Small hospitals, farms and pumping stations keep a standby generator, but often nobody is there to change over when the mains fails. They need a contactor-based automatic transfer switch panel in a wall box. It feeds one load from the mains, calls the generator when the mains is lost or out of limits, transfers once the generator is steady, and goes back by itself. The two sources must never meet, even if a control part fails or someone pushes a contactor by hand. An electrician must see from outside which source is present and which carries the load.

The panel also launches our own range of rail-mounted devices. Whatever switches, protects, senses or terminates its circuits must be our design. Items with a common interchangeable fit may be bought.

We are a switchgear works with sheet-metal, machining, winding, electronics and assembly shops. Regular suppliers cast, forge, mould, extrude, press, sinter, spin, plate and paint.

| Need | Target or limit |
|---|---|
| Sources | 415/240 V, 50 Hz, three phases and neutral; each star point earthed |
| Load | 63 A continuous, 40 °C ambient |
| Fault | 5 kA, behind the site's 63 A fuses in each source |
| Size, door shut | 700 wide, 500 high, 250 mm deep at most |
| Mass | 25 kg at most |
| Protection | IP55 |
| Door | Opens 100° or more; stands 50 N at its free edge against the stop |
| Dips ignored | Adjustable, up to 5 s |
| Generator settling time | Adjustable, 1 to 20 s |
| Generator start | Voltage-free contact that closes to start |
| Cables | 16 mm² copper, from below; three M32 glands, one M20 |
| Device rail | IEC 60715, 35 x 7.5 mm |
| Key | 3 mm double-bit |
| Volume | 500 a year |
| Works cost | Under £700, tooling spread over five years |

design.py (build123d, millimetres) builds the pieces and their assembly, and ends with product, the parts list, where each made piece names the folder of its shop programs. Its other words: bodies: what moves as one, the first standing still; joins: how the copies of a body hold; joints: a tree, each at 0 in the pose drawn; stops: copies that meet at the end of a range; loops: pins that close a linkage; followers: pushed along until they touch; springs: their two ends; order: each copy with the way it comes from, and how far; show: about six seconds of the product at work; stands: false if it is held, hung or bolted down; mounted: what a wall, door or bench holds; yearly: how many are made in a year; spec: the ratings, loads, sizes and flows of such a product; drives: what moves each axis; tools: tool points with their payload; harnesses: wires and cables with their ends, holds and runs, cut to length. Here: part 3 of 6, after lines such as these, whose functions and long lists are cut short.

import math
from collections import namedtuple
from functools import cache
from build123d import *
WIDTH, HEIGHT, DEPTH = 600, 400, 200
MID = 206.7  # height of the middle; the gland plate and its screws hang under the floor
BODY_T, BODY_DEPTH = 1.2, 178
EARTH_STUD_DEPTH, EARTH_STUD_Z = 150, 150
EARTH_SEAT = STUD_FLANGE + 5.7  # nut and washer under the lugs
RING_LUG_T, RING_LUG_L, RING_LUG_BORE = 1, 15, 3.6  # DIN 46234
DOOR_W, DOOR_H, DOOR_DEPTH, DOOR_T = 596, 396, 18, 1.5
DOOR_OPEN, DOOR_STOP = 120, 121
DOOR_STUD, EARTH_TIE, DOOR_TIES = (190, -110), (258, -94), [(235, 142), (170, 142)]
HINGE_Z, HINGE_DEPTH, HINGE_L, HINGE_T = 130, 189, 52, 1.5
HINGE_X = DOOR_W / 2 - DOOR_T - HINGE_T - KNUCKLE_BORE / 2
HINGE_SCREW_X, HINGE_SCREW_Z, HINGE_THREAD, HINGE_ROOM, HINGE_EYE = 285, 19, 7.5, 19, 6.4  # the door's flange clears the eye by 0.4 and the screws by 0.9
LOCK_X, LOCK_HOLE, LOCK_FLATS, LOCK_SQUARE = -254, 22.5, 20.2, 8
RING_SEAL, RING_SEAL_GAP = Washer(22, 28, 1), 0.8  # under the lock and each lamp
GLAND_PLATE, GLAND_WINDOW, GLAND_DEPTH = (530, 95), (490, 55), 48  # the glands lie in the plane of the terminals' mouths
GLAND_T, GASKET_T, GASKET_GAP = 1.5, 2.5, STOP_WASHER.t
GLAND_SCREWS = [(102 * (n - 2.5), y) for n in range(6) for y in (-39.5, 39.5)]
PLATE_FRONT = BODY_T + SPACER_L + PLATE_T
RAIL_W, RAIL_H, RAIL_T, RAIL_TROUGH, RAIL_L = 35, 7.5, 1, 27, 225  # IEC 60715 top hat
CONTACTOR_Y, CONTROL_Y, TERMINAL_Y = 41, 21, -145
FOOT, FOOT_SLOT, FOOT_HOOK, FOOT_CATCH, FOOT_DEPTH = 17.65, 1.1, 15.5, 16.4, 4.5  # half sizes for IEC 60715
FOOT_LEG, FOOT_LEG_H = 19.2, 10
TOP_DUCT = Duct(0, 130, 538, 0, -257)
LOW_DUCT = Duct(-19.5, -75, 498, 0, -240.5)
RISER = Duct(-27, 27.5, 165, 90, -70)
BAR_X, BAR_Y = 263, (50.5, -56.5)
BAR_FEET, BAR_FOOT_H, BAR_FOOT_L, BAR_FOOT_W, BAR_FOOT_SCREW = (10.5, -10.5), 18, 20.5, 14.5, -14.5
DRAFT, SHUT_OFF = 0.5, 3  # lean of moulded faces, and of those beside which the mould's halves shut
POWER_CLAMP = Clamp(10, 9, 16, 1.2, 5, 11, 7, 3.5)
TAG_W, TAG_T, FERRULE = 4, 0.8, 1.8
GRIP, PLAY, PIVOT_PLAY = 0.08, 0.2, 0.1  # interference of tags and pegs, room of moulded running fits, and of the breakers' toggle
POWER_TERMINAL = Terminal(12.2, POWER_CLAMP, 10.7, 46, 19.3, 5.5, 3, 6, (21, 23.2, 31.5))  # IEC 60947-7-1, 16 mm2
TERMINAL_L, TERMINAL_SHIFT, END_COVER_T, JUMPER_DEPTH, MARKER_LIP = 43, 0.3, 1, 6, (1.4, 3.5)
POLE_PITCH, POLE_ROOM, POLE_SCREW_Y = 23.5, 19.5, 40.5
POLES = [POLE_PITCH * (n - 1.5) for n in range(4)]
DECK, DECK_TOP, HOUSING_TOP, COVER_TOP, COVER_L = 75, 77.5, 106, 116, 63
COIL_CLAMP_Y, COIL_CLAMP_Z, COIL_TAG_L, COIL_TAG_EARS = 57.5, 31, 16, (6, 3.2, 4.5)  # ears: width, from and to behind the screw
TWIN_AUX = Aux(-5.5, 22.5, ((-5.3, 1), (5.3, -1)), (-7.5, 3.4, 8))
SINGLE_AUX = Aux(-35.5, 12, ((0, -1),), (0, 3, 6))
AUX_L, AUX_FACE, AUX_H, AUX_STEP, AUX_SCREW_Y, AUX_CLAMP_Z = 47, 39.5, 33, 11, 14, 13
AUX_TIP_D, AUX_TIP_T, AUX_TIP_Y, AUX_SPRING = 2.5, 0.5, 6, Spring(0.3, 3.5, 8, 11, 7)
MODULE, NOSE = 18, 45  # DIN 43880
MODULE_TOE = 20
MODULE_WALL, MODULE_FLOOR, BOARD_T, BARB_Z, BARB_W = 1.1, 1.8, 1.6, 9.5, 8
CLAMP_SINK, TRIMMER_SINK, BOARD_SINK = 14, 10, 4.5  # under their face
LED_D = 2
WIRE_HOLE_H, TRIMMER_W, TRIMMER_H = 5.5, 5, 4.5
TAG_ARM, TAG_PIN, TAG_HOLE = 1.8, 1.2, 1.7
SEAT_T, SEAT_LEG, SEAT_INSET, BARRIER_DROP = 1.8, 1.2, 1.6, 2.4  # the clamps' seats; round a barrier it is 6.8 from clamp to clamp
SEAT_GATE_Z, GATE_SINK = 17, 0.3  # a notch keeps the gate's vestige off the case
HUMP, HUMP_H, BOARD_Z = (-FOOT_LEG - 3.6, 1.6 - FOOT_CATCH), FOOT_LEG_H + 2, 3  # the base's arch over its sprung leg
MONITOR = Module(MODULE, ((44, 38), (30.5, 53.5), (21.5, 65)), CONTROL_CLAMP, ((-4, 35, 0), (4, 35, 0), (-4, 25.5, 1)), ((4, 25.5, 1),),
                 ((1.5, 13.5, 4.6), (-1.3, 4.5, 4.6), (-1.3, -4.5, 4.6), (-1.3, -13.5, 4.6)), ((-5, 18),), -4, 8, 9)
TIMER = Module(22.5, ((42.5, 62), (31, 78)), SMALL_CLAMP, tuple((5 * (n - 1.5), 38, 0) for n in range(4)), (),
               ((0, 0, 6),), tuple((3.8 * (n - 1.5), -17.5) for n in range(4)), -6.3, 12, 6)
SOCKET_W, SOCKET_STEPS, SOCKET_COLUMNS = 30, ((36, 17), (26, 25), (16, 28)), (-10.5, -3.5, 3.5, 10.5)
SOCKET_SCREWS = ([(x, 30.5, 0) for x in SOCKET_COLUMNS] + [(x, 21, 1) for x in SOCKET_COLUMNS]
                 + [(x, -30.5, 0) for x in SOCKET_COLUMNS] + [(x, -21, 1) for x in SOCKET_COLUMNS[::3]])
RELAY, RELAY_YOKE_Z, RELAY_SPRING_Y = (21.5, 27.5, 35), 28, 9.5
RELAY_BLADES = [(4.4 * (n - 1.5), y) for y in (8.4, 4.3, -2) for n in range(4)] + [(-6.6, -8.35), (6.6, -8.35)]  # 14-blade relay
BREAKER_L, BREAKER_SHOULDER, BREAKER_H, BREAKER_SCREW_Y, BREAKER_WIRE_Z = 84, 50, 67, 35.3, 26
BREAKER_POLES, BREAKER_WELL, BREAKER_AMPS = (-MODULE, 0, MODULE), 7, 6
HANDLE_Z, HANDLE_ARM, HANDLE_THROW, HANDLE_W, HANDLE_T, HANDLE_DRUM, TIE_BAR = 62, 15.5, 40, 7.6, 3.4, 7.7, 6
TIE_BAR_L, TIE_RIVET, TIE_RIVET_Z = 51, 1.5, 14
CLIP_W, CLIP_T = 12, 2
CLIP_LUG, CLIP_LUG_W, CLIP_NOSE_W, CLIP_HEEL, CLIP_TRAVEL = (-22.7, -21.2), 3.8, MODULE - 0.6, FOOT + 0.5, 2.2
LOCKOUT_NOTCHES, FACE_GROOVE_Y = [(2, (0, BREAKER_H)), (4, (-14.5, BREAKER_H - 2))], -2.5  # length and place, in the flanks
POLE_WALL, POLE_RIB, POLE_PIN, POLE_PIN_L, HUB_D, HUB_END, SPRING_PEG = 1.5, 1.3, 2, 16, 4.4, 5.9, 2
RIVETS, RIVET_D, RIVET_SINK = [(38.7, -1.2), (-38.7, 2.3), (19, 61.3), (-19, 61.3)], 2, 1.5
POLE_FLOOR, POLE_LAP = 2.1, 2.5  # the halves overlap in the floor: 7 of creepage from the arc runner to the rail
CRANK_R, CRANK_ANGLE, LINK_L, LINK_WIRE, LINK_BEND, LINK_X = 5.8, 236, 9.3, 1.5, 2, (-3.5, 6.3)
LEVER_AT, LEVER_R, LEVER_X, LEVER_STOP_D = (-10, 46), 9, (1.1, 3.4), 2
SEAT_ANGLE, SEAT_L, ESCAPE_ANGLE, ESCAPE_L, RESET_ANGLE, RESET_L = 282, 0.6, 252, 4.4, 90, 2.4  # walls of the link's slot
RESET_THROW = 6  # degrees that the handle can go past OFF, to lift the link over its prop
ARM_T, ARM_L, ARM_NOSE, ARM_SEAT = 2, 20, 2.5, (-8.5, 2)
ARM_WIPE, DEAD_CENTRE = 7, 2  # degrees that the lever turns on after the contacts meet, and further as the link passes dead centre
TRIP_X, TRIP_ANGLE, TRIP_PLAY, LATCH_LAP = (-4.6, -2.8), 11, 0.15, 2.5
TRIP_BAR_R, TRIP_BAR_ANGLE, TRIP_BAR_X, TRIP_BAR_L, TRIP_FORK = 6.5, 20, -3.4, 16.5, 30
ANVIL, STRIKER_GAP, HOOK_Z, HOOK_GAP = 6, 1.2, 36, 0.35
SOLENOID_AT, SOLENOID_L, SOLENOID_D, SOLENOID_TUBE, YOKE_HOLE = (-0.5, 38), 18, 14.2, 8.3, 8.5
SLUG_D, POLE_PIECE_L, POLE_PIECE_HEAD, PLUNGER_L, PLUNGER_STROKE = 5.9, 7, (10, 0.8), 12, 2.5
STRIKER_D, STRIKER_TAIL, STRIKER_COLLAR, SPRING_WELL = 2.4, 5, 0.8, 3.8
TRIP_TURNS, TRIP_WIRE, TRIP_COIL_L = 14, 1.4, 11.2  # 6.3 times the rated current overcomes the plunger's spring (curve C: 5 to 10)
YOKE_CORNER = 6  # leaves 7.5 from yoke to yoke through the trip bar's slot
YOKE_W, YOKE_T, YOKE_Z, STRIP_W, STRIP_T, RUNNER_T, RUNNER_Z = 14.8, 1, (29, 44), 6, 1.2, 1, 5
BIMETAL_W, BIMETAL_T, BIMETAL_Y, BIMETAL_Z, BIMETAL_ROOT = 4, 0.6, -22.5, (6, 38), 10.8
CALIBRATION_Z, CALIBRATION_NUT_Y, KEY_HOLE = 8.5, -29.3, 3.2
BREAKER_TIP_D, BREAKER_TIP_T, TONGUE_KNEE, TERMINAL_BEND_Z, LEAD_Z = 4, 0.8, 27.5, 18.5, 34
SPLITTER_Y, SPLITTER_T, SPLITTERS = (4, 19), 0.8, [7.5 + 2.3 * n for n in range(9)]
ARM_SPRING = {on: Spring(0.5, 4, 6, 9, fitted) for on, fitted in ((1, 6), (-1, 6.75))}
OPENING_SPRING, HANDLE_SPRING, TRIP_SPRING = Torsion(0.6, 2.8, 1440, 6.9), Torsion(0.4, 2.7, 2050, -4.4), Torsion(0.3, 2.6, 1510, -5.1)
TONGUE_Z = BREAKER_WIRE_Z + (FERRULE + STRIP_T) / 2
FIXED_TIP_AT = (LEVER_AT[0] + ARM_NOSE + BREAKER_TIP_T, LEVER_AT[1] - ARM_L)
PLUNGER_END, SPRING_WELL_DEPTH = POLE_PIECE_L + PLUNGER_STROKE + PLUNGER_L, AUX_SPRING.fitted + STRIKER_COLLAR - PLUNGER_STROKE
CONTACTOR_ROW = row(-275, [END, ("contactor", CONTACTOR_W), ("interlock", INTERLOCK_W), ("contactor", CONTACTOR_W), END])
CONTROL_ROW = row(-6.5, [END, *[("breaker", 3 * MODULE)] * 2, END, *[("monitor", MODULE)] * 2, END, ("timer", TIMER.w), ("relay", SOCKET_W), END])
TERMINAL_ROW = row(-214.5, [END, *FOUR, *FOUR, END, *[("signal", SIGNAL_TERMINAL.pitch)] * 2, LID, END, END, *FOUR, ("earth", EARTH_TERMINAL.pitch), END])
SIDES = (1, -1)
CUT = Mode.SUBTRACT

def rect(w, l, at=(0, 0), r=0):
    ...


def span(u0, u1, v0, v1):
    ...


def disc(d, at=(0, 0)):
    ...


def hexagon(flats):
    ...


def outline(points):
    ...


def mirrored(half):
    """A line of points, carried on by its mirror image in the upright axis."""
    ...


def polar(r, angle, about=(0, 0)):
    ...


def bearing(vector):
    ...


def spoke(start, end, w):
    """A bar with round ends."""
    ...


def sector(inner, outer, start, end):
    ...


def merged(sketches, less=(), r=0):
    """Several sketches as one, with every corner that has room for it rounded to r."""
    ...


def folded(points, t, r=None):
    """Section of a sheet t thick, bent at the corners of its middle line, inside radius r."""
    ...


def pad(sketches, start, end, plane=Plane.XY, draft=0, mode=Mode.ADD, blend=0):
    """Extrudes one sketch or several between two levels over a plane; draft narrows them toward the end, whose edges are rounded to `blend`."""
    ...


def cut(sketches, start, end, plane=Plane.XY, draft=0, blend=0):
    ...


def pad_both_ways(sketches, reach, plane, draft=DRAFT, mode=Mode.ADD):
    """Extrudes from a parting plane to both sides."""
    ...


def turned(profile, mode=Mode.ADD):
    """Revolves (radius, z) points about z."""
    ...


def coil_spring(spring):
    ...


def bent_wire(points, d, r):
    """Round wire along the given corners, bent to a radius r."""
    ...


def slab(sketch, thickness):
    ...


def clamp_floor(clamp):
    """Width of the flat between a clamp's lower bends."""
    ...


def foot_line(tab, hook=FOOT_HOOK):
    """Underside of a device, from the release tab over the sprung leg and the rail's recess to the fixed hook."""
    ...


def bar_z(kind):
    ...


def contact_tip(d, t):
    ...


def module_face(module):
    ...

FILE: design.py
def wire_holes(module, step):
    c, sill = module.clamp, module.steps[step][1] - CLAMP_SINK
    return [span(x - c.w / 2 + c.t, x + c.w / 2 - c.t, sill + c.t, sill + WIRE_HOLE_H) for x, _, n in module.terminals + module.empty_ways if n == step]


def barb_window():
    return span(-BARB_W / 2 - 0.1, BARB_W / 2 + 0.1, BARB_Z, BARB_Z + 2.5)


def stepped_hood(module, inset=0):
    face = module_face(module) - inset
    with BuildPart() as hood:
        pad(rect(module.w - 2 * inset, 2 * (module.steps[0][0] - inset)), 0, face, draft=DRAFT)
        for (_, level), (half, _) in zip(module.steps, module.steps[1:]):
            cut([span(-module.w, module.w, side * (half - inset), side * 3 * half) for side in SIDES], face, level - inset, draft=DRAFT)
    return hood.part


def module_case(module):
    """A stepped hood that slides over the finished board. Ribs under each step make a cell for each clamp."""
    c, face, end = module.clamp, module_face(module), module.steps[0][0]
    outside, inside, across = stepped_hood(module), stepped_hood(module, MODULE_WALL), module.w - 1.6
    with BuildPart() as case:
        add(outside)
        add(inside, mode=CUT)
        for step, (half, top) in enumerate(module.steps[:-1]):
            screws = [(x, y) for x, y, n in module.terminals + module.empty_ways if n == step]
            y, roof, sill = screws[0][1], top - MODULE_WALL, top - CLAMP_SINK
            for side in SIDES:
                pad([rect(across, 1, (0, side * (y + a * (c.l / 2 + 0.6)))) for a in SIDES], roof, sill + WIRE_HOLE_H + 0.5, draft=DRAFT)
                barriers = [span(left + c.w / 2 + 0.05, right - c.w / 2 - 0.05, side * (y - c.l / 2 - 1.9), side * (half - 0.7)) for (left, _), (right, _) in zip(screws, screws[1:])]
                pad(barriers, roof, sill - BARRIER_DROP, draft=DRAFT)
                cut(wire_holes(module, step), -side * y, -side * end, Plane.XZ)
                cut([disc(c.head - 0.3, (x, side * y)) for x, _ in screws], roof, top)
        # Two forks take the board's edge
        pad([span(-across / 2, module.board_x + 1.3, side * 8.5, side * 9.5) for side in SIDES], face - MODULE_WALL, face - BOARD_SINK - 2, draft=DRAFT)
        cut(rect(BOARD_T + 0.3, NOSE / 2, (module.board_x - BOARD_T / 2, 0)), face - BOARD_SINK - 2, face - BOARD_SINK + 0.1, draft=3)
        cut(barb_window(), -end, end, Plane.XZ)
        cut([disc(d + 0.3, (x, y)) for x, y, d in module.dials] + [disc(LED_D + 0.2, at) for at in module.lamps], face - MODULE_WALL, face)
        with BuildSketch(Plane.XY.offset(face)):
            for x, y, d in module.dials:
                with Locations((x, y)):
                    with PolarLocations(0.78 * d, 7, -45, 315):
                        Rectangle(0.25 * d, 0.4)
        extrude(amount=-0.2, mode=CUT)
    return case.part


def seat_front(module):
    return module.terminals[0][1] - module.clamp.l / 2 - 1


def module_seat(module):
    """Stands on the base astride the board and takes the screwdriver's push on the outer clamps. The case's barriers pass between its shelves."""
    (end, top), c, half = module.steps[0], module.clamp, module.w / 2 - SEAT_INSET
    sill, wall, columns = top - CLAMP_SINK, end - SEAT_INSET - SEAT_T, [x for x, _, step in module.terminals if step == 0]
    slots = [span(left + c.w / 2, right - c.w / 2, sill - BARRIER_DROP - PLAY, sill) for left, right in zip(columns, columns[1:])]
    with BuildPart() as seat:
        pad(merged([span(-half, half, MODULE_FLOOR, sill)], [span(SEAT_LEG - half, half - SEAT_LEG, 0, sill - SEAT_T), *slots]), -wall, -seat_front(module), Plane.XZ, DRAFT)
        pad(merged([span(-half, half, BARB_Z + 3.5, sill)], [rect(2 * GATE_SINK, 3.5, (half, SEAT_GATE_Z)), *slots]), -wall, -wall - SEAT_T, Plane.XZ, DRAFT)
    return seat.part


def module_base(module):
    """Shuts the case and clips to the rail; pushed up against its sprung leg, its short hook comes free. The board stands on its arch and its rib, between staggered cheeks; two curbs place the clamps' seats."""
    half, end = module.w / 2 - MODULE_WALL - 0.2, module.steps[0][0] - MODULE_WALL - 0.15
    (back, front), floor, arm, rib = HUMP, MODULE_FLOOR, BARB_Z + 2, FOOT + 0.5
    curbs = [span(side * (seat_front(module) - 0.1), side * (seat_front(module) - 1.3), floor, BOARD_Z) for side in SIDES]
    section = foot_line(MODULE_TOE, FOOT_CATCH) + [
        (end, 0), (end, arm), (end - 1.2, arm), (end - 1.2, floor), (rib + 1.6, floor), (rib + 1.6, BOARD_Z), (rib, BOARD_Z), (rib, floor),
        (front, floor), (front, HUMP_H), (back, HUMP_H), (back, floor), (1.2 - end, floor), (1.2 - end, arm), (-end, arm), (-end, 0),
        (back + 1.6, 0), (back + 1.6, FOOT_LEG_H)]
    barb = [(end - 0.5, 0), (end + 0.8, 0), (end + 0.8, 0.4), (end - 0.1, 1.9), (end - 0.5, 1.9)]
    with BuildPart() as base:
        pad_both_ways(merged([outline(section), *curbs]), half, Plane.YZ)
        pad([outline((side * y, BARB_Z + z) for y, z in barb) for side in SIDES], -BARB_W / 2, BARB_W / 2, Plane.YZ)
        pad([span(back + 0.2, back + 1.8, HUMP_H - 1, HUMP_H + 1.5), span(rib + 0.2, rib + 1.4, floor, BOARD_Z + 1.1)], module.board_x + 0.1, 1, Plane.YZ)
        pad(span(front - 1.8, front - 0.2, HUMP_H - 1, HUMP_H + 1.5), module.board_x - BOARD_T - 0.1, -half, Plane.YZ)
    return base.part


def tag_pin(module, terminal):
    """Where a terminal's tag goes through the board; the tags of one step lie inside one another."""
    x, y, step = terminal
    rank = sum(other < x for other, _, n in module.terminals if n == step)
    return y - module.reach - rank * module.pitch, module.steps[step][1] - CLAMP_SINK + module.clamp.t + TAG_T / 2


def module_tag(module, n):
    """Its blade lies on the floor of a clamp; its shoulder stands on the board."""
    c, (x, y, _), last = module.clamp, module.terminals[n], max(x for x, _, _ in module.terminals)
    a, b, pin = TAG_ARM / 2, clamp_floor(c) / 2, tag_pin(module, module.terminals[n])[0] - y
    arm = module.board_x + a + (last + b - module.board_x - TAG_ARM) * (x + last) / (2 * last)
    elbow = 3.5 - module.reach
    heel = (elbow - c.l / 2) / 2
    with BuildPart() as tag:
        pad(outline([(x - b, c.l / 2), (x + b, c.l / 2), (x + b, heel), (arm + a, elbow), (arm + a, pin), (arm - a, pin), (arm - a, elbow), (x - b, heel)]), 0, TAG_T)
        pad(span(module.board_x, arm + a, pin - TAG_PIN, pin + TAG_PIN), 0, TAG_T)
        pad(span(module.board_x - BOARD_T - 1, module.board_x, pin - TAG_PIN / 2, pin + TAG_PIN / 2), 0, TAG_T)
        fillet(tag.edges().filter_by(Axis.Z), 0.2)
    return tag.part


def board_corners(module):
    """Outline of a board: along the module, and out of the rail. It passes under one seat and over the base's arch; the clamps of an inner step stand on its edge."""
    halves = [module.steps[0][0] - 3.5] + [half - MODULE_WALL - 0.2 for half, _ in module.steps[1:]]
    levels = [top - CLAMP_SINK - (SEAT_T + PLAY) * (step == 0) for step, (_, top) in enumerate(module.steps[:-1])]
    stairs = [(half, level) for n, level in enumerate(levels) for half in halves[n:n + 2]] + [(halves[-1], module_face(module) - BOARD_SINK)]
    return [(halves[0], BOARD_Z), *mirrored(stairs)[:-2], (-halves[1], HUMP_H), (HUMP[1] + 1.3, HUMP_H), (HUMP[1] + 1.3, BOARD_Z)]


def board_outline(module):
    with BuildSketch() as sketch:
        add(outline(board_corners(module)))
        fillet(sketch.vertices(), 1)
    return sketch.sketch


def tag_holes(module):
    return [(side * y, z) for side in SIDES for y, z in (tag_pin(module, terminal) for terminal in module.terminals)]


def module_board(module):
    """Lies as it is made, with its parts on +z."""
    with BuildPart() as board:
        pad(board_outline(module), 0, BOARD_T)
        cut([disc(TAG_HOLE, at) for at in tag_holes(module)], 0, BOARD_T)
    return board.part


@cache
def make_monitor_case():
    """The barrier between two phases runs on under the next step, until their tags have parted."""
    (_, low), (half, high), _ = MONITOR.steps
    with BuildPart() as case:
        add(module_case(MONITOR))
        pad([span(-0.75, 0.75, side * (half - 3), side * (half + 0.1)) for side in SIDES], high - MODULE_WALL, low - CLAMP_SINK - BARRIER_DROP, draft=DRAFT)
    return case.part


@cache
def make_timer_case():
    with BuildPart() as case:
        add(module_case(TIMER))
        cut(rect(TIMER.w, 1.2, (0, -24.5)), module_face(TIMER), module_face(TIMER) - 0.3)
    return case.part


@cache
def make_monitor_base():
    return module_base(MONITOR)


@cache
def make_timer_base():
    return module_base(TIMER)


@cache
def make_monitor_seat():
    return module_seat(MONITOR)


@cache
def make_timer_seat():
    return module_seat(TIMER)


@cache
def make_monitor_board():
    return module_board(MONITOR)


@cache
def make_timer_board():
    return module_board(TIMER)


@cache
def make_monitor_tag(n):
    return module_tag(MONITOR, n)


@cache
def make_timer_tag(n):
    return module_tag(TIMER, n)


@cache
def make_trimmer(reach):
    """Side-adjust trimmer whose spindle stands `reach` off the board."""
    with BuildPart() as trimmer:
        pad(span(-reach, TRIMMER_W / 2, -TRIMMER_W / 2, TRIMMER_W / 2), 0, TRIMMER_H)
        cut(disc(3.1), 1, TRIMMER_H)
    return trimmer.part


@cache
def make_dial(d):
    neck = TRIMMER_H + 0.1
    with BuildPart() as dial:
        turned([(0, 1), (1.5, 1), (1.5, neck), (d / 2, neck), (d / 2, TRIMMER_SINK + 0.7), (d / 2 - 0.3, TRIMMER_SINK + 1), (0, TRIMMER_SINK + 1)])
        cut(span(-0.4, 0.4, -0.3 * d, d / 2), TRIMMER_SINK, TRIMMER_SINK + 1)
    return dial.part


@cache
def make_indicator(module):
    """LEDs in an angle holder that stands on the board and reaches over its edge; their domes stand out of the face, which is z = 0."""
    (first, y), (last, _) = module.lamps[0], module.lamps[-1]
    top = max(last, module.board_x + 1.5) + 1.5
    with BuildPart() as indicator:
        pad(span(module.board_x, top, y - 1.5, y + 1.5), -BOARD_SINK - 2.5 * len(module.lamps) - 3, -2)
        pad(span(first - 1.5, top, y - 1.5, y + 1.5), 0.2 - BOARD_SINK, -2)
        pad([disc(LED_D, at) for at in module.lamps], -2, LED_D / 2)
        fillet(indicator.edges().group_by(Axis.Z)[-1], 0.3 * LED_D)
    return indicator.part


# ================================================================ Control breakers
# The handle's crank pushes the link past dead centre; 4 N on the tie bar bring it back. The link's far end presses with 9 N on a steep
# seat in the contact lever, so that the trip lever's prop under it carries only 4 N. Striker or bimetal turn that one prop away: the
# link slips down its slot and the lever falls to its stop, even with the handle held. On the way its trip bar meets the fork of the next
# pole and unlatches it. At OFF the handle draws the link up again. Levers are drawn about their pin, as they stand when closed.
def crank_pin(on):
    return polar(CRANK_R, CRANK_ANGLE - on * HANDLE_THROW, (0, HANDLE_Z))


def link_angle(on):
    """Where the latched link meets the contact lever, seen from the lever's pin."""
    to_crank = crank_pin(on) - Vector(LEVER_AT)
    return bearing(to_crank) + math.degrees(math.acos((to_crank.length ** 2 + LEVER_R ** 2 - LINK_L ** 2) / (2 * to_crank.length * LEVER_R)))


LEVER_SWING = link_angle(1) - link_angle(-1)
TRIP_BAR_AT, LEVER_POST, HANDLE_PEG = polar(TRIP_BAR_R, TRIP_BAR_ANGLE), polar(7.5, 240), polar(6.3, 275)
FORK_PEGS = [TRIP_BAR_AT.rotate(Axis.Z, side * TRIP_FORK) for side in SIDES]
TRIP_PEGS = (FORK_PEGS[1], LEVER_POST)
OPENING_ANCHOR, HANDLE_ANCHOR = polar(11, 35), polar(9.5, -6)  # posts of the shell, from the lever's and the handle's pin
LEVER_CAP = ARM_SEAT[1] + ARM_SPRING[1].fitted + 2
LEVER_STOP = Vector(LEVER_AT) + Vector(ARM_SEAT[0] - 0.7, LEVER_CAP + LEVER_STOP_D / 2).rotate(Axis.Z, -LEVER_SWING)


def pole_outline():
    end, nose = BREAKER_L / 2, NOSE / 2
    front = [(end, -FOOT_DEPTH), (end, BREAKER_SHOULDER - 2), (end - 1, BREAKER_SHOULDER), (nose + 1, BREAKER_SHOULDER), (nose, BREAKER_H - 2), (12, BREAKER_H - 2), (11, BREAKER_H)]
    recess = [(-CLIP_HEEL - CLIP_TRAVEL, -FOOT_DEPTH), (-CLIP_HEEL - CLIP_TRAVEL, -FOOT_SLOT), (-FOOT, -FOOT_SLOT), (-FOOT, 0),
              (FOOT, 0), (FOOT, -FOOT_SLOT), (FOOT_HOOK, -FOOT_SLOT), (FOOT_HOOK, -2.5), (FOOT - 0.6, -FOOT_DEPTH)]  # IEC 60715
    return merged([outline(mirrored(front) + recess)], [rect(1, 0.6, (FACE_GROOVE_Y, BREAKER_H))])


def pole_rooms():
    """The hollows of a pole between its walls, partitions and rivet bosses."""
    wall, rib, (lug, stop) = POLE_WALL, POLE_RIB, CLIP_LUG
    end, nose, roof, face = BREAKER_L / 2 - wall, NOSE / 2 - wall, BREAKER_SHOULDER - wall, BREAKER_H - wall
    near, far, cellar, seat = BREAKER_SCREW_Y - POWER_CLAMP.l / 2 - 0.2, BREAKER_SCREW_Y + POWER_CLAMP.l / 2 + 0.2, 17, lug - ARM_SPRING[-1].fitted
    front = [(end, cellar - rib), (near - rib, cellar - rib), (near - rib, roof), (nose + 1.1, roof), (nose + 0.1, face - 2), (11.1, face - 2), (10.1, face)]
    back = [(-end, 0.5), (-near, 0.5), (-near, 4.5), (stop + rib, 4.5), (stop + rib, POLE_FLOOR), (FOOT + wall, POLE_FLOOR), (FOOT + wall, wall - FOOT_DEPTH), (end, wall - FOOT_DEPTH)]
    rooms = [outline(mirrored(front) + back), span(seat, stop, -FOOT_SLOT, 4.5 - rib), *(span(side * near, side * far, cellar, roof) for side in SIDES)]
    nut_seat = [span(-near, rib - near, 4, cellar), span(-near, CALIBRATION_NUT_Y + 2.6 + rib, 4, CALIBRATION_Z + 2.8 + rib)]
    plunger_stop = rect(rib, SOLENOID_TUBE, (SOLENOID_AT[0] + PLUNGER_END + rib / 2, SOLENOID_AT[1]))
    lever_stop = spoke(LEVER_STOP, polar(3.8, 90 - LEVER_SWING, LEVER_STOP), LEVER_STOP_D)
    # The upright legs of both terminals are gripped, so that a screwdriver's push ends there
    back, low, high = TONGUE_KNEE + STRIP_T / 2, TERMINAL_BEND_Z + 1.5, TONGUE_Z - 2.7
    grips = [span(side * back, side * near, z - rib / 2, z + rib / 2) for side, z in ((-1, low), (-1, high), (1, SOLENOID_AT[1] + 3))]
    grips.append(span(STRIP_T - back, STRIP_T + rib - back, low - 0.7, high + 0.9))
    return merged(rooms, [*nut_seat, plunger_stop, lever_stop, *grips, *(disc(6.4, at) for at in RIVETS)], 0.5)


def pole_notches():
    """Mouths, vents behind the splitter plates, the clip's guide, and the window whose ends stop the handle: each at its floor, with its depth from the joint."""
    end = BREAKER_L / 2
    mouths = [span(side * (end + 1), side * (end - 3), BREAKER_WIRE_Z - 4.3, BREAKER_WIRE_Z + 4.3) for side in SIDES]
    vents = [rect(4, 1.2, (end - 1, z)) for z in (9, 12.5)]
    guide = span(-end - 1, -CLIP_HEEL - 1, -FOOT_SLOT - CLIP_T - 0.1, 0.1 - FOOT_SLOT)
    window = [disc(2 * HANDLE_DRUM + 0.3), *(Rot(0, 0, turn) * span(-HANDLE_T / 2, HANDLE_T / 2, 0, HANDLE_DRUM + 2) for turn in (HANDLE_THROW + RESET_THROW, -HANDLE_THROW))]
    return [(mouths + vents, POWER_CLAMP.w / 2), (guide, (CLIP_W + PLAY) / 2), (Pos(0, HANDLE_Z) * merged(window), HANDLE_W / 2 + 0.15)]


@cache
def pole_half():
    """The half of a pole's case toward -x, open at x = 0."""
    floor, rib, end, (front, axis) = POLE_WALL - MODULE / 2, POLE_RIB, BREAKER_L / 2, SOLENOID_AT
    pins, legs = [Vector(LEVER_AT), Vector(0, HANDLE_Z)], (front - YOKE_T, front + SOLENOID_L + YOKE_T)
    with BuildPart() as case:
        pad(pole_outline(), 0, -MODULE / 2, Plane.YZ, DRAFT)
        chamfer([edge for edge in case.faces().sort_by(Axis.X)[0].edges() if edge.center().Z > 1], 0.2)
        cut(pole_rooms(), 0, floor, Plane.YZ, DRAFT)
        cut([rect(length, 2, at) for length, at in LOCKOUT_NOTCHES], -MODULE / 2, 0.8 - MODULE / 2, Plane.YZ, SHUT_OFF)
        # Bosses of the two pins, tapered to enter the springs; guides of the clamps and of the clip's spring
        pad([disc(HUB_D, at) for at in pins], floor, -HUB_END - 0.1, Plane.YZ, 8)
        cut([disc(POLE_PIN + 0.05, at) for at in pins], 0, -POLE_PIN_L / 2 - 0.1, Plane.YZ)
        guides = [rect(rib, 26, (side * BREAKER_SCREW_Y + step, BREAKER_WIRE_Z + 6), 0.5) for side in SIDES for step in (-2.3, 2.3)]
        pad(guides, floor, -POWER_CLAMP.w / 2 - 0.1, Plane.YZ, 1)
        pad(rect(4, rib, (CLIP_LUG[0] - 3.3, 1.1), 0.5), floor, -ARM_SPRING[-1].d / 2 - 0.1, Plane.YZ, 1)
        # Bed of the splitter plates and of the yoke, and the rib before the pole piece's head
        frame = [span(legs[0] - rib, legs[1] + rib, YOKE_Z[0] - rib, axis - 4), span(SPLITTER_Y[0] - rib, SPLITTER_Y[1] + rib, SPLITTERS[0] - 1.7, YOKE_Z[0])]
        beds = [span(legs[0] - 0.1, legs[1] + 0.1, *YOKE_Z), *(span(SPLITTER_Y[0] - 0.1, SPLITTER_Y[1] + 0.1, z - SPLITTER_T / 2, z + SPLITTER_T / 2 + 0.2) for z in SPLITTERS)]
        pad([merged(frame, beds), rect(SOLENOID_L - 4, rib, (sum(legs) / 2, YOKE_Z[0] + YOKE_T + 0.1 + rib / 2), 0.5)], floor, floor + 1.4, Plane.YZ)
        pad(rect(rib, 6, (legs[0] - POLE_PIECE_HEAD[1] - rib / 2, axis), 0.5), floor, -LEVER_X[1] - 0.1, Plane.YZ, DRAFT)
        # Seat of the calibration nut, and the way of its screw and key
        cut(rect(2.6, 5.6, (CALIBRATION_NUT_Y + 1.3, CALIBRATION_Z)), 0, floor, Plane.YZ, DRAFT)
        cut(disc(KEY_HOLE, (0, CALIBRATION_Z)), end, -BIMETAL_Y, Plane.XZ)
        # Notches, the tongues' slots and the screws' holes
        for notch, depth in pole_notches():
            cut(notch, -depth, 0, Plane.YZ, -SHUT_OFF)
        for side in SIDES:
            cut(rect(4, STRIP_T, (side * (TONGUE_KNEE + 2.5), TONGUE_Z)), 0, -STRIP_W / 2, Plane.YZ)
            cut(disc(BREAKER_WELL, (0, side * BREAKER_SCREW_Y)), BREAKER_SHOULDER, BREAKER_SHOULDER - 2)
        # Rivet holes
        cut([disc(RIVET_D + 0.3, at) for at in RIVETS], 0, -MODULE / 2, Plane.YZ, DRAFT)
        cut([disc(2 * RIVET_D, at) for at in RIVETS], -MODULE / 2, RIVET_SINK - MODULE / 2, Plane.YZ)
    return case.part


@cache
def make_breaker_end_shell():
    """Its closed flank is the breaker's left wall. Both springs are hooked on its posts before the cover goes on."""
    floor, post = POLE_WALL - MODULE / 2, Vector(LEVER_AT) + OPENING_ANCHOR
    with BuildPart() as shell:
        add(pole_half())
        cut([disc(2 * RIVET_D + 0.3, at) for at in RIVETS], 0, -1.4, Plane.YZ)
        cut(span(-FOOT - 0.9, FOOT + 0.9, POLE_FLOOR / 2, POLE_FLOOR + 1), 0, -POLE_LAP - 0.1, Plane.YZ)
        pad(disc(SPRING_PEG, Vector(0, HANDLE_Z) + HANDLE_ANCHOR), floor, floor + 2.3, Plane.YZ)
        pad(disc(SPRING_PEG + 0.7, post), floor, HUB_END, Plane.YZ, DRAFT)
        pad(disc(SPRING_PEG, post), HUB_END, -floor - 0.1, Plane.YZ)
    return shell.part


@cache
def make_breaker_end_cover():
    """Its closed flank is the breaker's right wall. Its spigots round the rivets set it on the shell."""
    with BuildPart() as cover:
        add(pole_half().mirror(Plane.YZ))
        pad([disc(2 * RIVET_D + 0.2, at) for at in RIVETS], 0, -1.2, Plane.YZ, 5)
        cut([disc(RIVET_D + 0.3, at) for at in RIVETS], 0, -1.2, Plane.YZ)
        pad(span(-FOOT - 0.7, FOOT + 0.7, POLE_FLOOR / 2 + 0.05, POLE_FLOOR), 0, -POLE_LAP, Plane.YZ, 1)
    return cover.part

def inner_half(half, side):
    """A half that faces another pole of its own breaker has a slot for the trip bar."""
    slot = merged([sector(TRIP_BAR_R - 1.3, TRIP_BAR_R + 1.3, TRIP_BAR_ANGLE - LEVER_SWING - TRIP_ANGLE - 12, TRIP_BAR_ANGLE + 13)], r=1)
    with BuildPart() as case:
        add(half)
        cut(Pos(*LEVER_AT) * slot, side * (MODULE / 2 - POLE_WALL), side * MODULE / 2, Plane.YZ)
    return case.part


@cache
def make_breaker_shell():
    return inner_half(make_breaker_end_shell(), -1)


@cache
def make_breaker_cover():
    return inner_half(make_breaker_end_cover(), 1)


@cache
def make_breaker_handle():
    """Drawn upright about its pin."""
    half, crank = HANDLE_W / 2, polar(CRANK_R, CRANK_ANGLE)
    hollow = merged([disc(2 * HANDLE_DRUM - 3)], [disc(HUB_D + 0.4), spoke((0, 0), crank * 1.5, 3.6), spoke((0, 0), HANDLE_PEG, 2.6), spoke(crank, HANDLE_PEG, 2.6), span(-0.7, 0.7, 0, HANDLE_DRUM)], 0.5)
    with BuildPart() as handle:
        pad_both_ways(merged([disc(2 * HANDLE_DRUM), span(-HANDLE_T / 2, HANDLE_T / 2, 0, HANDLE_ARM)]), half, Plane.YZ)
        for side in SIDES:
            cut(hollow, side * half, side, Plane.YZ, 1)
            pad(disc(HUB_D), side * half, side * HUB_END, Plane.YZ, DRAFT)
        pad(disc(SPRING_PEG, HANDLE_PEG), -half, -half - 1.6, Plane.YZ)
        cut([disc(POLE_PIN + PIVOT_PLAY), disc(LINK_WIRE + PIVOT_PLAY, crank), disc(TIE_RIVET + PLAY, (0, TIE_RIVET_Z))], -HUB_END, HUB_END, Plane.YZ)
    return handle.part


@cache
def make_tie_bar():
    """Pressed onto the three handles, and riveted through them."""
    reach, under = TIE_BAR_L / 2, HANDLE_ARM - TIE_BAR / 2
    with BuildPart() as bar:
        pad(rect(2 * reach, TIE_BAR), under, under + TIE_BAR, draft=DRAFT)
        fillet(bar.edges().filter_by(Axis.X).group_by(Axis.Z)[-1], 1.6)
        cut([rect(HANDLE_W + 0.4, HANDLE_T - GRIP, (x, 0)) for x in BREAKER_POLES], under, HANDLE_ARM)
        cut(rect(2 * reach - 3, HANDLE_T - 1, r=0.5), under, HANDLE_ARM + 1.2, draft=1)
        cut(disc(TIE_RIVET + PLAY, (0, TIE_RIVET_Z)), -reach, reach, Plane.YZ)
    return bar.part


@cache
def make_toggle_link():
    tip, back = LINK_X
    return bent_wire([(tip, 0, 0), (back, 0, 0), (back, LINK_L, 0), (tip, LINK_L, 0)], LINK_WIRE, LINK_BEND)


def link_slot():
    """The link presses on the seat, escapes over the knee below it, and is drawn up again along the opposite wall."""
    knee, w = polar(SEAT_L, SEAT_ANGLE, polar(LINK_WIRE / 2, SEAT_ANGLE - 90, polar(LEVER_R, link_angle(1)))), LINK_WIRE + PLAY
    across, foot = polar(w, (SEAT_ANGLE + ESCAPE_ANGLE) / 2 + 90, knee), polar(ESCAPE_L, ESCAPE_ANGLE, knee)
    walls = [polar(-RESET_L, SEAT_ANGLE, knee), knee, foot, polar(w, ESCAPE_ANGLE + 90, foot), across, polar(RESET_L, RESET_ANGLE, across)]
    return outline((at.X, at.Y) for at in walls)


@cache
def make_contact_lever():
    """Contact arm and trip lever turn on its sleeve. The cap over the arm's spring meets the case's stop at OFF."""
    (inner, outer), (u, v), top = LEVER_X, ARM_SEAT, LEVER_CAP + 1.4
    roof, stop = v + ARM_SPRING[1].fitted, Vector(-6.5, -1 - SPRING_PEG / 2).rotate(Axis.Z, ARM_WIPE)
    cap = merged([span(u - 2, u + 2.3, roof, LEVER_CAP)], r=0.8)
    plate = [disc(8), sector(3, 8.7, 190, 250), outline([(3.5, 0), (-0.3, top), (u + 3.5, top), (u + 0.9, LEVER_CAP), (u + 0.9, roof), (u + 2.3, roof), (u + 2.3, 2), (-3, -1)]), cap]
    with BuildPart() as lever:
        pad(merged(plate, [link_slot()], 0.4), inner, outer, Plane.YZ)
        pad(disc(HUB_D + 0.06), inner, -HUB_END, Plane.YZ, DRAFT)
        pad(disc(HUB_D), outer, HUB_END, Plane.YZ, DRAFT)
        pad(disc(SPRING_PEG + 0.14, LEVER_POST), inner, -HUB_END - 1.3, Plane.YZ, DRAFT)
        pad(disc(SPRING_PEG, LEVER_POST), outer, outer + 1.6, Plane.YZ)
        pad([disc(SPRING_PEG, stop), span(u - 0.9, u + 0.9, roof - 1, roof + 1)], inner, -inner, Plane.YZ)
        pad(cap, inner, -1.9, Plane.YZ)
        cut(disc(POLE_PIN + PIVOT_PLAY), -HUB_END, HUB_END, Plane.YZ)
    return lever.part


@cache
def make_contact_arm():
    """Its spring bears on the tail; the silvered nose is the moving contact."""
    u, v = ARM_SEAT
    leg = outline([(2.2, 0), (1.3, -6), (1.3, -12), (1.8, -ARM_L), (-2.2, -ARM_L), (-2.2, 0)])
    blank = [disc(HUB_D + 4.2), leg, disc(2 * ARM_NOSE, (0, -ARM_L)), span(u - 2.5, 0, -1, v), span(u - 1, u + 1, 0, v + 1.2)]
    with BuildPart() as arm:
        pad(merged(blank, [disc(HUB_D + PLAY)], 0.4), -ARM_T / 2, ARM_T / 2, Plane.YZ)
    return arm.part


@cache
def make_trip_lever():
    """Carries the prop under the link, the anvil before the striker, the hook behind the bimetal, the trip bar's socket and the fork
    for the neighbour's bar. The contact lever's post, in its notch, stops it both ways."""
    (outer, inner), edge, level, face = TRIP_X, link_angle(1) + LATCH_LAP, SOLENOID_AT[1] - LEVER_AT[1], LEVER_X[0] - PLAY
    hook = Vector(BIMETAL_Y - HOOK_GAP - SPRING_PEG / 2, HOOK_Z) - Vector(LEVER_AT)
    reach, anvil, post = LEVER_R - LINK_WIRE / 2, span(ANVIL - 1.6, ANVIL, level - 1.5, level + 1.5), (SPRING_PEG + GRIP) / 2
    plate = [disc(HUB_D + 3.2), sector(3, reach, edge - 22, edge), spoke((0, 0), hook, 3), spoke((0, 0), (ANVIL - 1.9, level), 3.6), anvil,
             sector(3, TRIP_BAR_R + 1.3, TRIP_BAR_ANGLE - TRIP_FORK - 12, TRIP_BAR_ANGLE + TRIP_FORK + 12), disc(4, TRIP_BAR_AT),
             sector(3, LEVER_POST.length + 1, bearing(hook), bearing(Vector(ANVIL - 1.9, level)))]
    notch = outline(tuple(Vector(r, -side * post).rotate(Axis.Z, bearing(LEVER_POST) + turn))[:2] for side, turn in zip(SIDES, (0, TRIP_ANGLE)) for r in (6.2, 10)[::side])
    with BuildPart() as lever:
        pad(merged(plate, [notch]), inner, outer, Plane.YZ)
        pad(disc(HUB_D + 2.6), inner, -ARM_T / 2 - 0.1, Plane.YZ, 1)
        pad([sector(HUB_D / 2 + 2.5, reach, edge - 20, edge), anvil, disc(SPRING_PEG, hook), disc(3.8, TRIP_BAR_AT)], inner, face, Plane.YZ, DRAFT)
        pad([disc(SPRING_PEG, at) for at in FORK_PEGS], outer, -HUB_END - 1.3, Plane.YZ)
        cut(disc(HUB_D + TRIP_PLAY), outer, 0, Plane.YZ)
        cut(Pos(TRIP_BAR_AT) * hexagon(SPRING_PEG - GRIP), face, TRIP_BAR_X, Plane.YZ)  # the bar crushes the flats
    return lever.part


@cache
def make_trip_bar():
    return slab(disc(SPRING_PEG), TRIP_BAR_L)


def torsion_legs(spring, pegs):
    """The angle at which the first leg joins the coils, the angle that they wind through, and the lengths of both legs."""
    reach = spring.r + (spring.wire + SPRING_PEG) / 2
    start, end = (bearing(at) + side * math.degrees(math.acos(reach / at.length)) for at, side in zip(pegs, SIDES))
    return start, spring.free + (end - start - spring.free) % 360, [math.sqrt(at.length ** 2 - reach ** 2) + 1.5 for at in pegs]


def torsion_tips(spring, pegs):
    start, wound, legs = torsion_legs(spring, pegs)
    return Vector(spring.x, spring.r, -legs[0]).rotate(Axis.X, start), Vector(spring.x - spring.wire * wound / 360, spring.r, legs[1]).rotate(Axis.X, start + wound)


def torsion_spring(spring, pegs):
    """It turns its first peg forward and its second back."""
    start, wound, legs = torsion_legs(spring, pegs)
    last, half = spring.x - spring.wire * wound / 360, 0.55 * spring.wire
    with BuildPart() as part:
        pad(merged([disc(2 * (spring.r + half))], [disc(2 * (spring.r - half))]), last - half, spring.x + half, Plane.YZ)
        for x, angle, length in ((spring.x, start, -legs[0]), (last, start + wound, legs[1])):
            pad(disc(spring.wire, (x, spring.r)), 0, length, Plane.XY.rotated((angle, 0, 0)))
    return part.part


def opening_pegs(on):
    return OPENING_ANCHOR, LEVER_POST.rotate(Axis.Z, link_angle(on) - link_angle(1))


def handle_pegs(on):
    return HANDLE_PEG.rotate(Axis.Z, -on * HANDLE_THROW), HANDLE_ANCHOR


@cache
def make_opening_spring(on):
    return torsion_spring(OPENING_SPRING, opening_pegs(on))


@cache
def make_handle_spring(on):
    return torsion_spring(HANDLE_SPRING, handle_pegs(on))


@cache
def make_trip_spring():
    return torsion_spring(TRIP_SPRING, TRIP_PEGS)


@cache
def make_arm_spring(on):
    return coil_spring(ARM_SPRING[on])


def bent_strip(line, t, w=STRIP_W):
    with BuildPart() as strip:
        pad(folded(line, t), -w / 2, w / 2, Plane.YZ)
    return strip.part


@cache
def make_magnet_yoke():
    """Pole piece and tube pass through its legs once the coil is brazed on."""
    (front, axis), (floor, top), t = SOLENOID_AT, YOKE_Z, YOKE_T / 2
    near, far = front - t, front + SOLENOID_L + t
    with BuildPart() as yoke:
        add(bent_strip([(near, top), (near, floor + t), (far, floor + t), (far, top)], YOKE_T, YOKE_W))
        fillet(yoke.edges().filter_by(Axis.Y).group_by(Axis.Z)[-1], YOKE_CORNER)
        cut(disc(YOKE_HOLE, (0, axis)), t - near, -far - t, Plane.XZ)
    return yoke.part


@cache
def make_trip_tube():
    """Guides the plunger and insulates it from the coil."""
    bore, r, length = (SLUG_D + PLAY) / 2, SOLENOID_TUBE / 2, PLUNGER_END - PLAY
    with BuildPart() as guide:
        turned([(bore + 0.1, 0), (r - 0.19, 0), (r, length), (bore + 0.1, length), (bore, length / 2)])
    return guide.part


@cache
def make_trip_coil():
    """Two self-supporting layers about z. Its ends are flattened where they are brazed: one on the yoke's floor, one on the terminal."""
    r, rear, d = SOLENOID_D / 2, SOLENOID_L - 1, TRIP_WIRE
    floor, post = SOLENOID_AT[1] - YOKE_Z[0] - YOKE_T, TONGUE_KNEE - STRIP_T / 2 - SOLENOID_AT[0]
    with BuildPart() as coil:
        pad(merged([disc(SOLENOID_D)], [disc(YOKE_HOLE)]), rear - TRIP_COIL_L, rear)
        add(bent_wire([(0, d - r, rear - d), (0, -r - 1.8, rear - d), (0, -r - 1.8, post - 0.8), (0, -4, post - 0.8)], d, 1.5))
        pad(span(-1.1, 1.1, -4.5, -0.5), post - 0.9, post)
        add(bent_wire([(4.5, 3.5, rear - d), (4.5, floor - 0.8, rear - d), (4.5, floor - 0.8, rear - 6)], d, 1.5))
        pad(span(3.4, 5.6, floor - 0.9, floor), rear - 9.5, rear - 5.5)
    return coil.part


def pole_piece_profile():
    """From the pole face over the seat in the yoke to the head."""
    r, seat, (head, head_t) = SLUG_D / 2, YOKE_HOLE / 2 - 0.05, POLE_PIECE_HEAD
    return [(r - 0.2, POLE_PIECE_L), (r, POLE_PIECE_L - 0.2), (r, 0), (seat, 0), (seat, -YOKE_T), (head / 2, -YOKE_T), (head / 2, -YOKE_T - head_t)]


@cache
def make_pole_piece():
    with BuildPart() as piece:
        turned([(0, POLE_PIECE_L), *pole_piece_profile(), (0, pole_piece_profile()[-1][1])])
        cut(disc(STRIKER_D + PLAY), -2 * YOKE_T, POLE_PIECE_L)
        cut(disc(SPRING_WELL), POLE_PIECE_L - SPRING_WELL_DEPTH, POLE_PIECE_L)
    return piece.part


def plunger_profile():
    return [(SLUG_D / 2 - 0.3, PLUNGER_L), (SLUG_D / 2, PLUNGER_L - 0.3), (SLUG_D / 2, 0)]


@cache
def make_trip_plunger():
    """Its faced end is the pole face."""
    with BuildPart() as plunger:
        turned([(0, PLUNGER_L), *plunger_profile(), (0, 0)])
        cut(disc(STRIKER_D), 0, PLUNGER_L)
    return plunger.part


def striker_profile():
    r, knurl, collar = STRIKER_D / 2, (STRIKER_D + GRIP) / 2, AUX_SPRING.d / 2
    tip = LEVER_AT[0] + ANVIL + STRIKER_GAP - SOLENOID_AT[0] - POLE_PIECE_L - PLUNGER_STROKE
    return [(0, tip), (r - 0.3, tip), (r, tip + 0.3), (r, -STRIKER_COLLAR), (collar, -STRIKER_COLLAR), (collar, 0), (knurl, 0),
            (knurl, STRIKER_TAIL - 0.6), (r - 0.2, STRIKER_TAIL), (0, STRIKER_TAIL)]


@cache
def make_striker():
    """Its knurled tail is pressed into the plunger, and the spring bears on its collar."""
    with BuildPart() as striker:
        turned(striker_profile())
    return striker.part


@cache
def make_coil_terminal():
    return bent_strip([(BREAKER_SCREW_Y + POWER_CLAMP.l / 2, TONGUE_Z), (TONGUE_KNEE, TONGUE_Z), (TONGUE_KNEE, SOLENOID_AT[1] + 5)], STRIP_T)


@cache
def make_bimetal_terminal():
    """The calibration screw bends its foot, and with it the bimetal."""
    foot = BIMETAL_Y - STRIP_T / 2
    return bent_strip([(-BREAKER_SCREW_Y - POWER_CLAMP.l / 2, TONGUE_Z), (-TONGUE_KNEE, TONGUE_Z), (-TONGUE_KNEE, TERMINAL_BEND_Z), (foot, BIMETAL_ROOT), (foot, BIMETAL_Z[0])], STRIP_T)


@cache
def make_bimetal():
    """TB20110, heated by the current: free, it bends 1.4 at 1.13 times the rating and 2.4 at 1.45 times.

    Tripping takes 2: 0.8 of gap and play, 0.45 to turn the prop away, and 0.75 for the hook's 1.3 N at 1.8 N/mm.
    """
    low, high = BIMETAL_Z
    return slab(rect(BIMETAL_W, high - low, (0, (low + high) / 2), 0.5), BIMETAL_T)


@cache
def make_contact_horn():
    """Carries the fixed tip, and leads the arc's upper root under the yoke."""
    (y, z), roof = FIXED_TIP_AT, YOKE_Z[0] - RUNNER_T / 2
    return bent_strip([(y + RUNNER_T / 2, z + 3), (y + RUNNER_T / 2, z - 4.5), (y + 5, z - 4.5), (SPLITTER_Y[0] - 0.5, roof), (SPLITTER_Y[1], roof)], RUNNER_T)


@cache
def make_arc_runner():
    """Takes the arc over from the opening arm, so that it by-passes braid and bimetal."""
    foot = BIMETAL_Y + BIMETAL_T + RUNNER_T / 2
    return bent_strip([(foot, BIMETAL_Z[0]), (foot, BIMETAL_ROOT), (-15.5, 22), (SPLITTER_Y[0] - 1, RUNNER_Z), (SPLITTER_Y[1], RUNNER_Z)], RUNNER_T)


@cache
def make_breaker_tip():
    return contact_tip(BREAKER_TIP_D, BREAKER_TIP_T)


@cache
def make_splitter_plate():
    (near, far), half = SPLITTER_Y, YOKE_W / 2
    return slab(merged([outline(mirrored([(half, far), (half, near), (4, near), (0.8, near + 7)]))], r=0.5), SPLITTER_T)


@cache
def make_breaker_clip():
    """Its spring pushes on the lug; the nose, as wide as the pole, rides over the lip of the IEC 60715 rail on its slope."""
    end, top = BREAKER_L / 2 + 8.5, -FOOT_SLOT
    nose = [(-FOOT_HOOK, top), (-FOOT_HOOK, top - 0.4), (0.3 - FOOT, -FOOT_DEPTH), (0.1 - CLIP_HEEL, -FOOT_DEPTH), (-CLIP_HEEL, top)]
    with BuildPart() as clip:
        pad(span(-CLIP_W / 2, CLIP_W / 2, -end, -FOOT), top, top - CLIP_T)
        fillet(clip.edges().filter_by(Axis.Z).group_by(Axis.Y)[0], 2.5)
        pad(outline(nose), -CLIP_NOSE_W / 2, CLIP_NOSE_W / 2, Plane.YZ)
        pad(span(-CLIP_LUG_W / 2, CLIP_LUG_W / 2, *CLIP_LUG), top, top + 3.8, draft=DRAFT)
        cut(rect(6, 2, (0, 4 - end), 0.5), top, top - CLIP_T)
    return clip.part


@cache
def make_rivet(d, grip):
    head = [(0.875 * d, 0), (0.7 * d, 0.35 * d), (0.35 * d, 0.55 * d), (0, 0.6 * d)]
    with BuildPart() as rivet:
        turned([(d / 2, -grip), (d / 2, 0), *head, *((r, -grip - z) for r, z in reversed(head))])
    return rivet.part


# ================================================================ Start relay
def rail_recess():
    """Recess, hook and sprung catch for the IEC 60715 rail."""
    return outline([(-FOOT - 0.6, -FOOT_DEPTH), (-FOOT_CATCH, -FOOT_SLOT - 0.6), (-FOOT_CATCH, -FOOT_SLOT), (-FOOT, -FOOT_SLOT), (-FOOT, 0),
                    (FOOT, 0), (FOOT, -FOOT_SLOT), (FOOT_HOOK, -FOOT_SLOT), (FOOT_HOOK, -FOOT_DEPTH)])


@cache
def make_relay_socket():
    half, top = SOCKET_W / 2, SOCKET_STEPS[-1][1]
    with BuildPart() as socket:
        for end, level in SOCKET_STEPS:
            pad(rect(SOCKET_W, 2 * end), -FOOT_DEPTH, level)
        cut(rail_recess(), -half, half, Plane.YZ)
        for x, y, step in SOCKET_SCREWS:
            end, level = SOCKET_STEPS[step]
            side = math.copysign(1, y)
            cut(span(x - 3, x + 3, y - side * 3.5, side * end), level - 4, level)
            cut(disc(3, (x, y)), level - 4, level - 11)
        cut([rect(2.7, 0.6, at) for at in RELAY_BLADES], top, top - 7)
    return socket.part


@cache
def make_relay():
    """Header with 14 blades; coil in its yoke; the armature's card carries four changeover springs between the fixed contacts."""
    (w, l, _), columns = RELAY, [x for x, _ in RELAY_BLADES[:4]]
    with BuildPart() as relay:
        pad(rect(w - 2, l - 2), 0, 4)
        pad([rect(2.6, 0.5, at) for at in RELAY_BLADES], 0, -6.4)
        pad(folded([(-10.5, 3), (-10.5, RELAY_YOKE_Z - 0.75), (4.5, RELAY_YOKE_Z - 0.75)], 1.5), -7.5, 7.5, Plane.YZ)
        pad(disc(15, (0, RELAY_YOKE_Z - 10)), 10, -3, Plane.XZ)
        pad(span(-7.5, 7.5, 4.5, 5.5), RELAY_YOKE_Z - 14, RELAY_YOKE_Z)
        pad(span(-8.5, 8.5, 5.5, RELAY_SPRING_Y + 1.2), RELAY_YOKE_Z - 7, RELAY_YOKE_Z - 1)
        pad([rect(2.6, 0.4, (x, RELAY_SPRING_Y)) for x in columns], 8, RELAY_YOKE_Z + 2)
        pad([rect(2.6, 0.6, (x, RELAY_SPRING_Y + step)) for x in columns for step in (-1.6, 0.5)], 4, 11)
    return relay.part


@cache
def make_relay_lead():
    """Flexible lead of a changeover spring, laid back over the yoke."""
    return bent_wire([(0, 0, 0.5), (0, -3, 2.5), (0, -9, 2.5), (0, -12, 0.5), (0, -14, 0.5)], 1, 3)


@cache
def make_relay_bead(d, length):
    """The relay's LED, or its resistor, lying on the yoke."""
    with BuildPart() as bead:
        pad(disc(d, (0, d / 2)), -length / 2, length / 2, Plane.YZ)
        fillet(bead.edges().filter_by(GeomType.CIRCLE), d / 3)
    return bead.part


@cache
def make_relay_cover():
    w, l, h = RELAY
    with BuildPart() as cover:
        pad(rect(w, l, r=1), 0, h)
        chamfer(cover.edges().group_by(Axis.Z)[-1], 0.5)
        cut(rect(w - 2, l - 2), 0, h - 1)
    return cover.part


# ================================================================ Places
FRONT, FLIP, ALONG_X, ALONG_Y = Rot(90, 0, 0), Rot(0, 180, 0), Rot(0, 90, 0), Rot(-90, 0, 0)
BOX = Pos(0, 0, MID)
SWING = Pos(HINGE_X, -HINGE_DEPTH, 0) * Rot(0, 0, DOOR_OPEN) * Pos(-HINGE_X, HINGE_DEPTH, 0)
BACK = BOX * Pos(0, -BODY_T, 0) * FRONT
FACE = BOX * Pos(0, -BODY_DEPTH, 0) * FRONT
DOOR = SWING * BOX * Pos(0, -DEPTH, 0) * FRONT
PANEL = BOX * Pos(0, -PLATE_FRONT, 0) * FRONT
UNDER = BOX * Pos(0, -GLAND_DEPTH, -HEIGHT / 2 - GASKET_GAP - GLAND_T)
GLAND_FIXINGS = [UNDER * Pos(*at) for at in GLAND_SCREWS]
HINGES = [BOX * Pos(HINGE_X, -HINGE_DEPTH, side * HINGE_Z) for side in SIDES]
HINGE_FIXINGS = [FACE * Pos(HINGE_SCREW_X, a * HINGE_Z + b * HINGE_SCREW_Z, -BODY_T) * FLIP for a in SIDES for b in SIDES]
LOCK = DOOR * Pos(LOCK_X, 0, RING_SEAL_GAP)
EARTH_STUDS = [BOX * Pos(side * (WIDTH / 2 - BODY_T), -EARTH_STUD_DEPTH, -side * EARTH_STUD_Z) * Rot(0, -90 * side, 0) for side in SIDES]
EARTH_STUDS.insert(1, DOOR * Pos(*DOOR_STUD, -DOOR_T) * FLIP)
EARTH_LUGS = [EARTH_STUDS[stud] * Pos(0, 0, EARTH_SEAT + layer * RING_LUG_T) * Rot(0, 0, turn) for stud, layer, turn in ((0, 0, 0), (0, 1, -90), (1, 0, 90))]
EARTH_LUG_TOPS = [EARTH_SEAT + lugs * RING_LUG_T for lugs in (2, 1)]


def on_rail(places, y, kind):
    return [PANEL * Pos(x, y, RAIL_H) for x in places[kind]]


CONTACTORS, (INTERLOCK,) = (on_rail(CONTACTOR_ROW, CONTACTOR_Y, kind) for kind in ("contactor", "interlock"))
BREAKERS, MONITORS, (TIMER_AT,), (SOCKET,) = (on_rail(CONTROL_ROW, CONTROL_Y, kind) for kind in ("breaker", "monitor", "timer", "relay"))
RELAY_YOKE = SOCKET * Pos(0, 0, SOCKET_STEPS[-1][1] + RELAY_YOKE_Z)
POWERS, SIGNALS, EARTHS, END_COVERS = (on_rail(TERMINAL_ROW, TERMINAL_Y, kind) for kind in ("power", "signal", "earth", "cover"))
FERRULES = [at * Pos(TERMINAL_SHIFT, 0, bar_z(POWER_TERMINAL) - POWER_TERMINAL.wire / 2) for at in POWERS[:8]]
BRACKETS = [at for places, y in ((CONTACTOR_ROW, CONTACTOR_Y), (CONTROL_ROW, CONTROL_Y), (TERMINAL_ROW, TERMINAL_Y)) for at in on_rail(places, y, "bracket")]
DUCTS = [PANEL * Pos(d.x, d.y) * Rot(0, 0, d.turn) for d in (TOP_DUCT, LOW_DUCT, RISER)]
BARS = [PANEL * Pos(BAR_X, y, BAR_FOOT_H) for y in BAR_Y]
ENDS = [Rot(0, 0, 0), Rot(0, 0, 180)]
POLE_PLACES = [k * Pos(x, 0) for k in CONTACTORS for x in POLES]
BREAKS = [pole * end for pole in POLE_PLACES for end in ENDS]
AUX_BLOCKS = [(CONTACTORS[k] * Pos(block.x, 0, COVER_TOP), block) for k, block in ((0, TWIN_AUX), (1, TWIN_AUX), (0, SINGLE_AUX))]
AUX_POLES = [(at * Pos(x, 0), makes) for at, block in AUX_BLOCKS for x, makes in block.poles]
COIL_CLAMPS = [k * Pos(x, COIL_CLAMP_Y, COIL_CLAMP_Z) for k in CONTACTORS for x in (-POLE_PITCH, POLE_PITCH)]
AUX_BREAKS = [(at * end, makes) for at, makes in AUX_POLES for end in ENDS]
AUX_CLAMPS = [at * Pos(0, AUX_SCREW_Y, AUX_CLAMP_Z) for at, _ in AUX_BREAKS]
